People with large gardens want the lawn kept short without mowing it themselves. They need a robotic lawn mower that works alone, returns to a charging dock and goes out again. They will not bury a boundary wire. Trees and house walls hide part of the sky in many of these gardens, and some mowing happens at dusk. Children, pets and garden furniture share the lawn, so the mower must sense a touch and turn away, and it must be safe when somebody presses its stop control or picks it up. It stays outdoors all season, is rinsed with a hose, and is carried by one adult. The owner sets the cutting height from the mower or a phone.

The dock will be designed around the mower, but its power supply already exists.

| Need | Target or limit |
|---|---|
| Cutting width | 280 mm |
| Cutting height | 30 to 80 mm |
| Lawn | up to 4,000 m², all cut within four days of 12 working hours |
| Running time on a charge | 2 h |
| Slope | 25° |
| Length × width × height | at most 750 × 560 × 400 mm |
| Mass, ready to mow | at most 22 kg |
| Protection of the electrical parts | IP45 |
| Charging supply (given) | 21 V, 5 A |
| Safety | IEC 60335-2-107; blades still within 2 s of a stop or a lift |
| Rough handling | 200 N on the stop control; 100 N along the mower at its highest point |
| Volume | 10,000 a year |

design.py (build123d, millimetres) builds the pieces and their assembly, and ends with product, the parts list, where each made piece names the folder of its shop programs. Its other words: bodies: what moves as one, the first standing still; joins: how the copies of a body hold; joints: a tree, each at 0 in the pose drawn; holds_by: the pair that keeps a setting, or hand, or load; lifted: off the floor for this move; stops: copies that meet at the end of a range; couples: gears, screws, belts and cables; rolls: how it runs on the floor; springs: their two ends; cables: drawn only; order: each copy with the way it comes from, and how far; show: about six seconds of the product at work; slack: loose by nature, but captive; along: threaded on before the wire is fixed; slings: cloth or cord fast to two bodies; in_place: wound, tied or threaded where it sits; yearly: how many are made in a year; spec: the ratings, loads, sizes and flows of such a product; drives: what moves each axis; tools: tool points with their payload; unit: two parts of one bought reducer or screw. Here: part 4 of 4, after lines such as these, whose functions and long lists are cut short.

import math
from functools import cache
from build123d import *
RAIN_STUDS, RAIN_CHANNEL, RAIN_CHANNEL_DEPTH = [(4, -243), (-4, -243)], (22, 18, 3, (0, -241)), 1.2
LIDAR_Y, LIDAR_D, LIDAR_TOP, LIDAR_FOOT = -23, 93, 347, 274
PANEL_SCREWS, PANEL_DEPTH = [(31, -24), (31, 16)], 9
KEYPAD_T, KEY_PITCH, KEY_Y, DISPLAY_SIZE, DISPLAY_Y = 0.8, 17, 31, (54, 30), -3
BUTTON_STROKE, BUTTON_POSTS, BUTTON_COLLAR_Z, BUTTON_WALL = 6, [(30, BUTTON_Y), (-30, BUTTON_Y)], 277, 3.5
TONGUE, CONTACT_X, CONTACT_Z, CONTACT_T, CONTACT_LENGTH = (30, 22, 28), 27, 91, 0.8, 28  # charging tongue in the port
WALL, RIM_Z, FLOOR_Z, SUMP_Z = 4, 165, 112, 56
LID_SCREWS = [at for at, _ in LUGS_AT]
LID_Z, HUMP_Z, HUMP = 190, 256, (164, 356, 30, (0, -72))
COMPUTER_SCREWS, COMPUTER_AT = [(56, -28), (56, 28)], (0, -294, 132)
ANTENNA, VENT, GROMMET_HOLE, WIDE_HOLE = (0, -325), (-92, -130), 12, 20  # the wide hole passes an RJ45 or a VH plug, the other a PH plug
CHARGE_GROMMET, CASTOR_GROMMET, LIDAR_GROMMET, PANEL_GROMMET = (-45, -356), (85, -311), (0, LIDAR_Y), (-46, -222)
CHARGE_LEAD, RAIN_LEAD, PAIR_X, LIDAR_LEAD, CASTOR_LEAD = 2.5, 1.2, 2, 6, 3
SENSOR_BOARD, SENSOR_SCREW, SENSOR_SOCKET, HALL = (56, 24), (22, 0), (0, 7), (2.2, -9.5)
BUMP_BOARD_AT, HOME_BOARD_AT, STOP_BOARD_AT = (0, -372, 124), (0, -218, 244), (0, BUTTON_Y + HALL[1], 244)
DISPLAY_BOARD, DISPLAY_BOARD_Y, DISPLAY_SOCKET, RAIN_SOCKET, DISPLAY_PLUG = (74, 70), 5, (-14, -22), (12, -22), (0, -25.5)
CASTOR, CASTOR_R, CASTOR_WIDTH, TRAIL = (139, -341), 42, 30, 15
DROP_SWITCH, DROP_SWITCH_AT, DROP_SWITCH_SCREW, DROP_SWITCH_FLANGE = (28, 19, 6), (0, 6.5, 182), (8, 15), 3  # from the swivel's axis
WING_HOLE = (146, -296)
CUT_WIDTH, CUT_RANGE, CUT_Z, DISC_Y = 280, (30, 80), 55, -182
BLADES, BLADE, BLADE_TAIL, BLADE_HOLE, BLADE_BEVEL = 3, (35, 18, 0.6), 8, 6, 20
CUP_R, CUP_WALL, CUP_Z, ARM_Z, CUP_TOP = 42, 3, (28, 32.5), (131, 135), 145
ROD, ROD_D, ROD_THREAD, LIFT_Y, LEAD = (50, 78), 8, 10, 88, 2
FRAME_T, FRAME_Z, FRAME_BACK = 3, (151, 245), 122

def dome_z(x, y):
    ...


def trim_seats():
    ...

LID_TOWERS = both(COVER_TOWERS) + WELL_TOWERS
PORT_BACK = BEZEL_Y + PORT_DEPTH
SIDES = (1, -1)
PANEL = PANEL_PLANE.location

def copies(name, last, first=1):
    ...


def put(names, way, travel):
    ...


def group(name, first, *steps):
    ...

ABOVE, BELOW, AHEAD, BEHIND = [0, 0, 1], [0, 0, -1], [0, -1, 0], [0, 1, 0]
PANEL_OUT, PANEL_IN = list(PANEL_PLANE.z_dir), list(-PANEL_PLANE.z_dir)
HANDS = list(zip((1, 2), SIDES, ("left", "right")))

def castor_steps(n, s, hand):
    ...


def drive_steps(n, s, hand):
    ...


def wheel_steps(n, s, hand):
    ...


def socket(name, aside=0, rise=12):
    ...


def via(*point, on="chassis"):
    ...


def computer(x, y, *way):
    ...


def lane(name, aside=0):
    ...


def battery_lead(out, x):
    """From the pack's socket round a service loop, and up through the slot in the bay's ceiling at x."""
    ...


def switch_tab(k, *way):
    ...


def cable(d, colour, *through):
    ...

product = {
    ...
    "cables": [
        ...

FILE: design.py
        cable(3.5, "red", *battery_lead(2, 6), via(34, 98, 160, 1, 0, 0), via(63, 97, 140, 0.4, -0.5, -1), via(71, 68, 114, 0.1, -0.4, -1), switch_tab(0, *BEHIND)),
        cable(3.5, "red", switch_tab(1, *AHEAD), via(84, 58, 112, 0.2, 0, 1), via(76, 74, 160, -0.3, 0.3, 1), via(34, 80, 194, -1, 0, 0), socket("battery", 3.6)),
        cable(2, "white", *battery_lead(-5.5, -6), via(-18, 96, 166, -0.1, -0.2, 1), via(-17, 89, 176, 0, -1, 0), socket("pack thermistor")),
        *(cable(CASTOR_LEAD, "white", via(s * (CASTOR[0] + DROP_SWITCH[0] / 2), CASTOR[1] + 11, DROP_SWITCH_AT[2] + 3, s, 0, 0), via(s * 163, -316, 186, 0, 1, 0), via(s * WING_HOLE[0], WING_HOLE[1], RIM_Z + 2, *BELOW),
                via(s * WING_HOLE[0], WING_HOLE[1], RIM_Z - 8, *BELOW), via(s * 122, -304, 108, -s, -0.2, -1), via(s * 100, -308, 94, -s, -0.2, 0), via(s * CASTOR_GROMMET[0], CASTOR_GROMMET[1], FLOOR_Z - 3, *ABOVE),
                via(s * CASTOR_GROMMET[0], CASTOR_GROMMET[1], FLOOR_Z + 7, *ABOVE), via(s * 79, -296, 132, -0.2 * s, 1, 0), via(s * 78, -250, 130, 0, 1, -0.05), *lane(f"{hand} castor"),
                via(s * 79, -72, 140, 0, 1, 1.2), via(s * 62, -44, 170, -s, 1, 0.5), socket(f"{hand} castor")) for _, s, hand in HANDS),
        *(cable(6, "black", via(s * 100, 12, 129, 0.1 * s, 0.5, 1), via(s * 103, 30, 158, 0, 0.5, 1), via(s * 83, 42, 179, -s, 0.25, 0), socket(f"{hand} motor")) for _, s, hand in HANDS),
        cable(6, "blue", via(0, DISC_Y, CUT_Z + CUP_Z[0] + 80, *ABOVE, on="cutter"), via(36, DISC_Y - 20, CUT_Z + CUP_TOP + 18, 1, -0.6, 0, on="cutter"), via(66, -224, 185, 0.3, -0.25, -1), via(82, -230, 148, 0.2, 0, -1),
              *lane("blade motor"), via(88, -70, 142, -0.1, 1, 1), via(66, -46, 182, -0.7, 0.3, 0.7), via(24, -26, 190, -1, 0.4, -0.4), socket("blade motor")),
        cable(4, "yellow", via(0, DISC_Y + LIFT_Y + 18, FRAME_Z[0] - 28.6, *BEHIND), via(18, -50, 140, 0.5, 0.2, 1), via(40, -38, 174, 0.7, 0.6, 0.4), socket("lift motor")),
        *(cable(CHARGE_LEAD, colour, via(s * CONTACT_X, PORT_BACK + 3, CONTACT_Z - 11, 0, 1, -0.3, on="shell"), via(CHARGE_GROMMET[0] / 2 + s * 14, -378, 84, -0.3, 1, 0), via(CHARGE_GROMMET[0] + s * PAIR_X, CHARGE_GROMMET[1], 104, *ABOVE),
                via(CHARGE_GROMMET[0] + s * PAIR_X, CHARGE_GROMMET[1], 122, *ABOVE), via(-64 + s, -346 + s, 138, -1, 0.7, 0), via(-90 + s * 1.4, -305, 138, *BEHIND), via(-88 + s * 1.4, -250, 130, 0, 1, -0.05), *lane("charger", s * CHARGE_LEAD / 2),
                via(-86 + s * 1.4, -66, 144, 0.2, 1, 1), via(-66 + s * 1.4, -32, 172, 0.5, 1, 0), socket("charger")) for s, colour in zip(SIDES, ("red", "black"))),
        cable(4, "white", via(0, BUMP_BOARD_AT[1] + SENSOR_SOCKET[1], BUMP_BOARD_AT[2] + 8, *ABOVE), via(-26, -358, 154, -1, 0.3, 0), via(-84, -338, 144, -1, 0.8, -0.3), via(-99, -300, 132, *BEHIND), via(-99, -250, 131, 0, 1, -0.05), *lane("bump"),
              via(-98, -66, 146, 0.2, 1, 1), via(-50, -40, 182, 1, 0.6, 0), socket("bump")),
        cable(4, "white", via(0, HOME_BOARD_AT[1] + SENSOR_SOCKET[1], HOME_BOARD_AT[2] - 8, -1, 0, -0.2), via(-66, -175, 238, *BEHIND), via(-69, -50, 228, 0, 1, -0.2), via(-52, 44, 206, 0.3, 1, -0.3), socket("home")),
        cable(4, "white", via(0, STOP_BOARD_AT[1] - SENSOR_SOCKET[1], STOP_BOARD_AT[2] - 8, *BELOW), via(0, 40, 214, *AHEAD), via(-36, 14, 206, -1, -0.2, -0.3), socket("stop")),
        cable(4, "grey", via(*(PANEL * Pos(*DISPLAY_SOCKET, -PANEL_DEPTH - 7)).position, *PANEL_IN), via(-26, -178, 246, -0.6, 1, -0.1), via(-60, -130, 240, -0.3, 1, -0.2), via(-64, -60, 216, 0, 1, -0.3),
              via(-30, -8, 196, 1, 0.3, -0.1), via(40, 6, 186, 1, 0.3, -0.3), socket("panel")),
        cable(2, "white", via(*(PANEL * Pos(0, DISPLAY_Y, -4)).position, 0, -1, -1), via(*(PANEL * Pos(0, DISPLAY_PLUG[1] + 2, 2.4 - PANEL_DEPTH)).position, *AHEAD)),
        *(cable(RAIN_LEAD, "white", via(x, y, dome_z(x, y) - RAIN_CHANNEL_DEPTH - 9, *BELOW), via(x - 16, y + 8 + x / 2, 263, -1, 0.4, 0), via(PANEL_GROMMET[0] + x / 2 + 6, PANEL_GROMMET[1] - x / 2, 266, -1, 0, 0),
                via(PANEL_GROMMET[0] + x / 2, PANEL_GROMMET[1], HUMP_Z + 3, *BELOW), via(PANEL_GROMMET[0] + x / 2, PANEL_GROMMET[1], HUMP_Z - 7, *BELOW), via(-34, -200 - x / 2, 243, 1, 1, 0), via(0, -184 - x / 2, 246, 1, 0, 0.3),
                via(*(PANEL * Pos(RAIN_SOCKET[0] + x / 4, RAIN_SOCKET[1], -PANEL_DEPTH - 7)).position, *PANEL_OUT)) for x, y in RAIN_STUDS),
        cable(LIDAR_LEAD, "black", via(0, LIDAR_Y, LIDAR_FOOT, *BELOW), via(0, LIDAR_Y, HUMP_Z - 8, *BELOW), via(-34, -34, 206, -1, -0.5, -0.5), via(-72, -72, 182, -0.6, -1, -0.5), via(-92, -130, 162, *AHEAD),
              via(-96, -250, 154, 0, -1, -0.1), via(-76, COMPUTER_AT[1] + 10, 144, 1, -0.3, -0.1), computer(-50, 8, 1, 0, 0)),
        cable(4, "grey", computer(50, 0, 1, 0, 0), via(82, -290, 141, 1, 0.5, -0.1), via(99, -250, 131, 0, 1, -0.2), *lane("computer"), via(99, -66, 144, -0.1, 1, 1), via(78, -20, 176, -0.7, 1, 0.5), via(58, 12, 198, -0.4, 1, 0.2), via(40, 56, 192, -0.2, 1, -0.4), socket("computer")),
        cable(2.8, "black", via(*ANTENNA, LID_Z - 13, *BELOW), via(16, -333, 165, 1, -0.4, 0), via(70, -336, 162, 1, -0.2, -0.1), via(78, -356, 154, -0.7, -1, -0.3), via(40, -362, 145, -1, 0.3, -0.1), computer(24, -33, *BEHIND)),
    ],
    "order": [
        {"put": ["Tub-1"]}, put(["Charge grommet-1", *copies("Castor grommet", 2)], ABOVE, 15), put("Switch gasket-1", BEHIND, 10), put(["Main switch-1", "Main switch rocker-1"], BEHIND, 40),
        *(step for hand in HANDS for step in castor_steps(*hand) + drive_steps(*hand)),
        group("lift", "Motor cup-1", put("Bush-1", BELOW, 15), put("Bush-2", ABOVE, 15), put("Magnet-3", ABOVE, 10), put("Cup O-ring-1", BELOW, 10), put("Bellows-1", BELOW, 120),
              put(copies("Guide rod", 2), ABOVE, 100),
              group("frame", "Lift frame-1", put(["Lift motor-1", "Lift motor stator-1", "Lead screw-1", "Lead nut-1"], BELOW, 110), put(copies("Lift motor screw", 4), ABOVE, 110)),
              put("@frame", BEHIND, 70), put(["Rod screw-1", "Rod screw-3"], BELOW, 20), put(["Rod screw-2", "Rod screw-4"], ABOVE, 20), put(copies("Nut screw", 2), ABOVE, 75)),
        put("@lift", ABOVE, 150), put(copies("Frame screw", 4), ABOVE, 25), {"put": ["Collar tie-1"], "in_place": "tied"},
        group("blade motor", "Motor plate-1", put(["Blade motor-1", "Blade motor shaft-1"], ABOVE, 30), put(copies("Blade motor screw", 4), BELOW, 20)),
        put("@blade motor", BELOW, 100), put("Shield-1", BELOW, 60), put(copies("Shield screw", 4), BELOW, 20),
        put("Computer-1", ABOVE, 50), put(copies("Computer screw", 4), ABOVE, 40),
        put("Sensor board-1", ABOVE, 60), put(copies("Sensor screw", 2), ABOVE, 20), put("Main board-1", ABOVE, 40), put(copies("Board screw", 4), ABOVE, 20), put("Lid seal-1", ABOVE, 100),
        *(put([f"Post foot-{k}", f"Post rubber-{k}", f"Post head-{k}"], ABOVE, 50) for k in range(1, 5)), put(copies("Post nut", 4), BELOW, 20),
        group("shell", "Shell-1", put("Left corner trim-1", [1, 0, 0], 20), put("Right corner trim-1", [-1, 0, 0], 20),
              group("nose", "Nose bezel-1", put("Nose trim-1", AHEAD, 10), put("Magnet-1", BEHIND, 10), put(copies("Charging contact", 2), AHEAD, 60), put(copies("Contact screw", 2), AHEAD, 60),
                    put(copies("Contact sleeve", 2), BEHIND, 15), put(copies("Ring terminal", 2), BEHIND, 15), put(copies("Contact nut", 2), BEHIND, 15)),
              put("@nose", AHEAD, 80), put(copies("Bezel screw", 4), BEHIND, 20)),
        {"put": ["@shell"], "path": [[0, -3, 0], [0, 0, 230]]}, put(copies("Post sleeve", 4), ABOVE, 70), put(copies("Post screw", 4), ABOVE, 70),
        group("top", "Lid-1", put(["Lidar grommet-1", "Panel grommet-1", "Vent gasket-1", "Antenna gasket-1"], ABOVE, 20), put(["Vent-1", "Antenna-1"], ABOVE, 20), put("Antenna nut-1", BELOW, 20),
              group("lidar", "Lidar bracket-1", put(["Lidar base-1", "Lidar window-1", "Lidar cap-1"], ABOVE, 10), put(copies("Lidar screw", 4), BELOW, 30)),
              put("@lidar", ABOVE, 20), put(copies("Bracket screw", 4), ABOVE, 20), put(copies("Button spring", 2), ABOVE, 30),
              group("button", "Stop button-1", put("Magnet-2", BELOW, 10)), put("@button", ABOVE, 60),
              group("cover", "Cover-1", put(copies("Rain stud", 2), ABOVE, 15), put("Bonnet-1", ABOVE, 25),
                    group("inlay", "Inlay-1", group("panel", "Panel-1", put("Keypad-1", PANEL_OUT, 5), put("Display-1", PANEL_IN, 15), put("Key mat-1", PANEL_IN, 15)), put("@panel", PANEL_OUT, 20),
                          put("Well gasket-1", PANEL_IN, 15)),
                    put("@inlay", ABOVE, 30), put(copies("Trim screw", len(trim_seats())), BELOW, 20), put("Display board-1", PANEL_IN, 20), put(copies("Display screw", 4), PANEL_IN, 15)),
              put("@cover", ABOVE, 190), put(copies("Sealing washer", len(LID_TOWERS)), BELOW, 120), put(copies("Cover screw", len(LID_TOWERS)), BELOW, 120),
              put(["Sensor board-2", "Sensor board-3"], BELOW, 90), put(copies("Sensor screw", 6, 3), BELOW, 20)),
        put("@top", ABOVE, 120), put(copies("Lid screw", 2 * len(LID_SCREWS)), BELOW, 25),
        *(step for hand in HANDS for step in wheel_steps(*hand)),
        put("Disc hub-1", BELOW, 30), put("Disc pin-1", [1, 0, 0], 25),
        group("disc", "Cutting disc-1", put(copies("Blade insert", BLADES), BELOW, 12)), put("@disc", BELOW, 30), put(copies("Disc screw", BLADES), BELOW, 20),
        put(copies("Blade", BLADES), BELOW, 10), put(copies("Blade screw", BLADES), BELOW, 15),
        group("battery", "Battery-1", put("Battery pad-1", ABOVE, 10)), put("@battery", BELOW, 100), put("Battery strap-1", BELOW, 20), put(copies("Strap screw", 2), BELOW, 20),
        group("hatch", "Battery hatch-1", put("Hatch gasket-1", ABOVE, 10)), put("@hatch", BELOW, 20), put(copies("Hatch screw", 6), BELOW, 25),
    ],
    "show": [
        {"move": {"lift": 24, "disc": 720}, "seconds": 1},
        {"move": {"lift": -20, "disc": 2160, "roll": 300}, "seconds": 2, "steady": True},
        {"move": {"disc": 3600, "roll": 700, "bump": 12}, "seconds": 1.5, "steady": True},
        {"move": {"disc": 4320, "roll": 550, "bump": 0, "left swivel": 180, "right swivel": -180}, "seconds": 1.2},
        {"move": {"stop": -BUTTON_STROKE, "lift": 20}, "seconds": 0.8},
    ],
    "spec": {"size": [675, 500, 345], "grams": 20000, "volts": 18, "watts": 113, "ip": 45, "run_hours": 2,
             "loads": [{"joint": "left wheel", "newton_metres": 12}, {"joint": "stop", "newtons": 200}, {"on": "Lidar cap-1", "newtons": 100, "way": BEHIND, "at": [0, LIDAR_Y, LIDAR_TOP]},
                       {"on": "Nose bezel-1", "newtons": 117, "way": BEHIND, "at": [0, PORT_BACK - TONGUE[2], CONTACT_Z]}]},
}
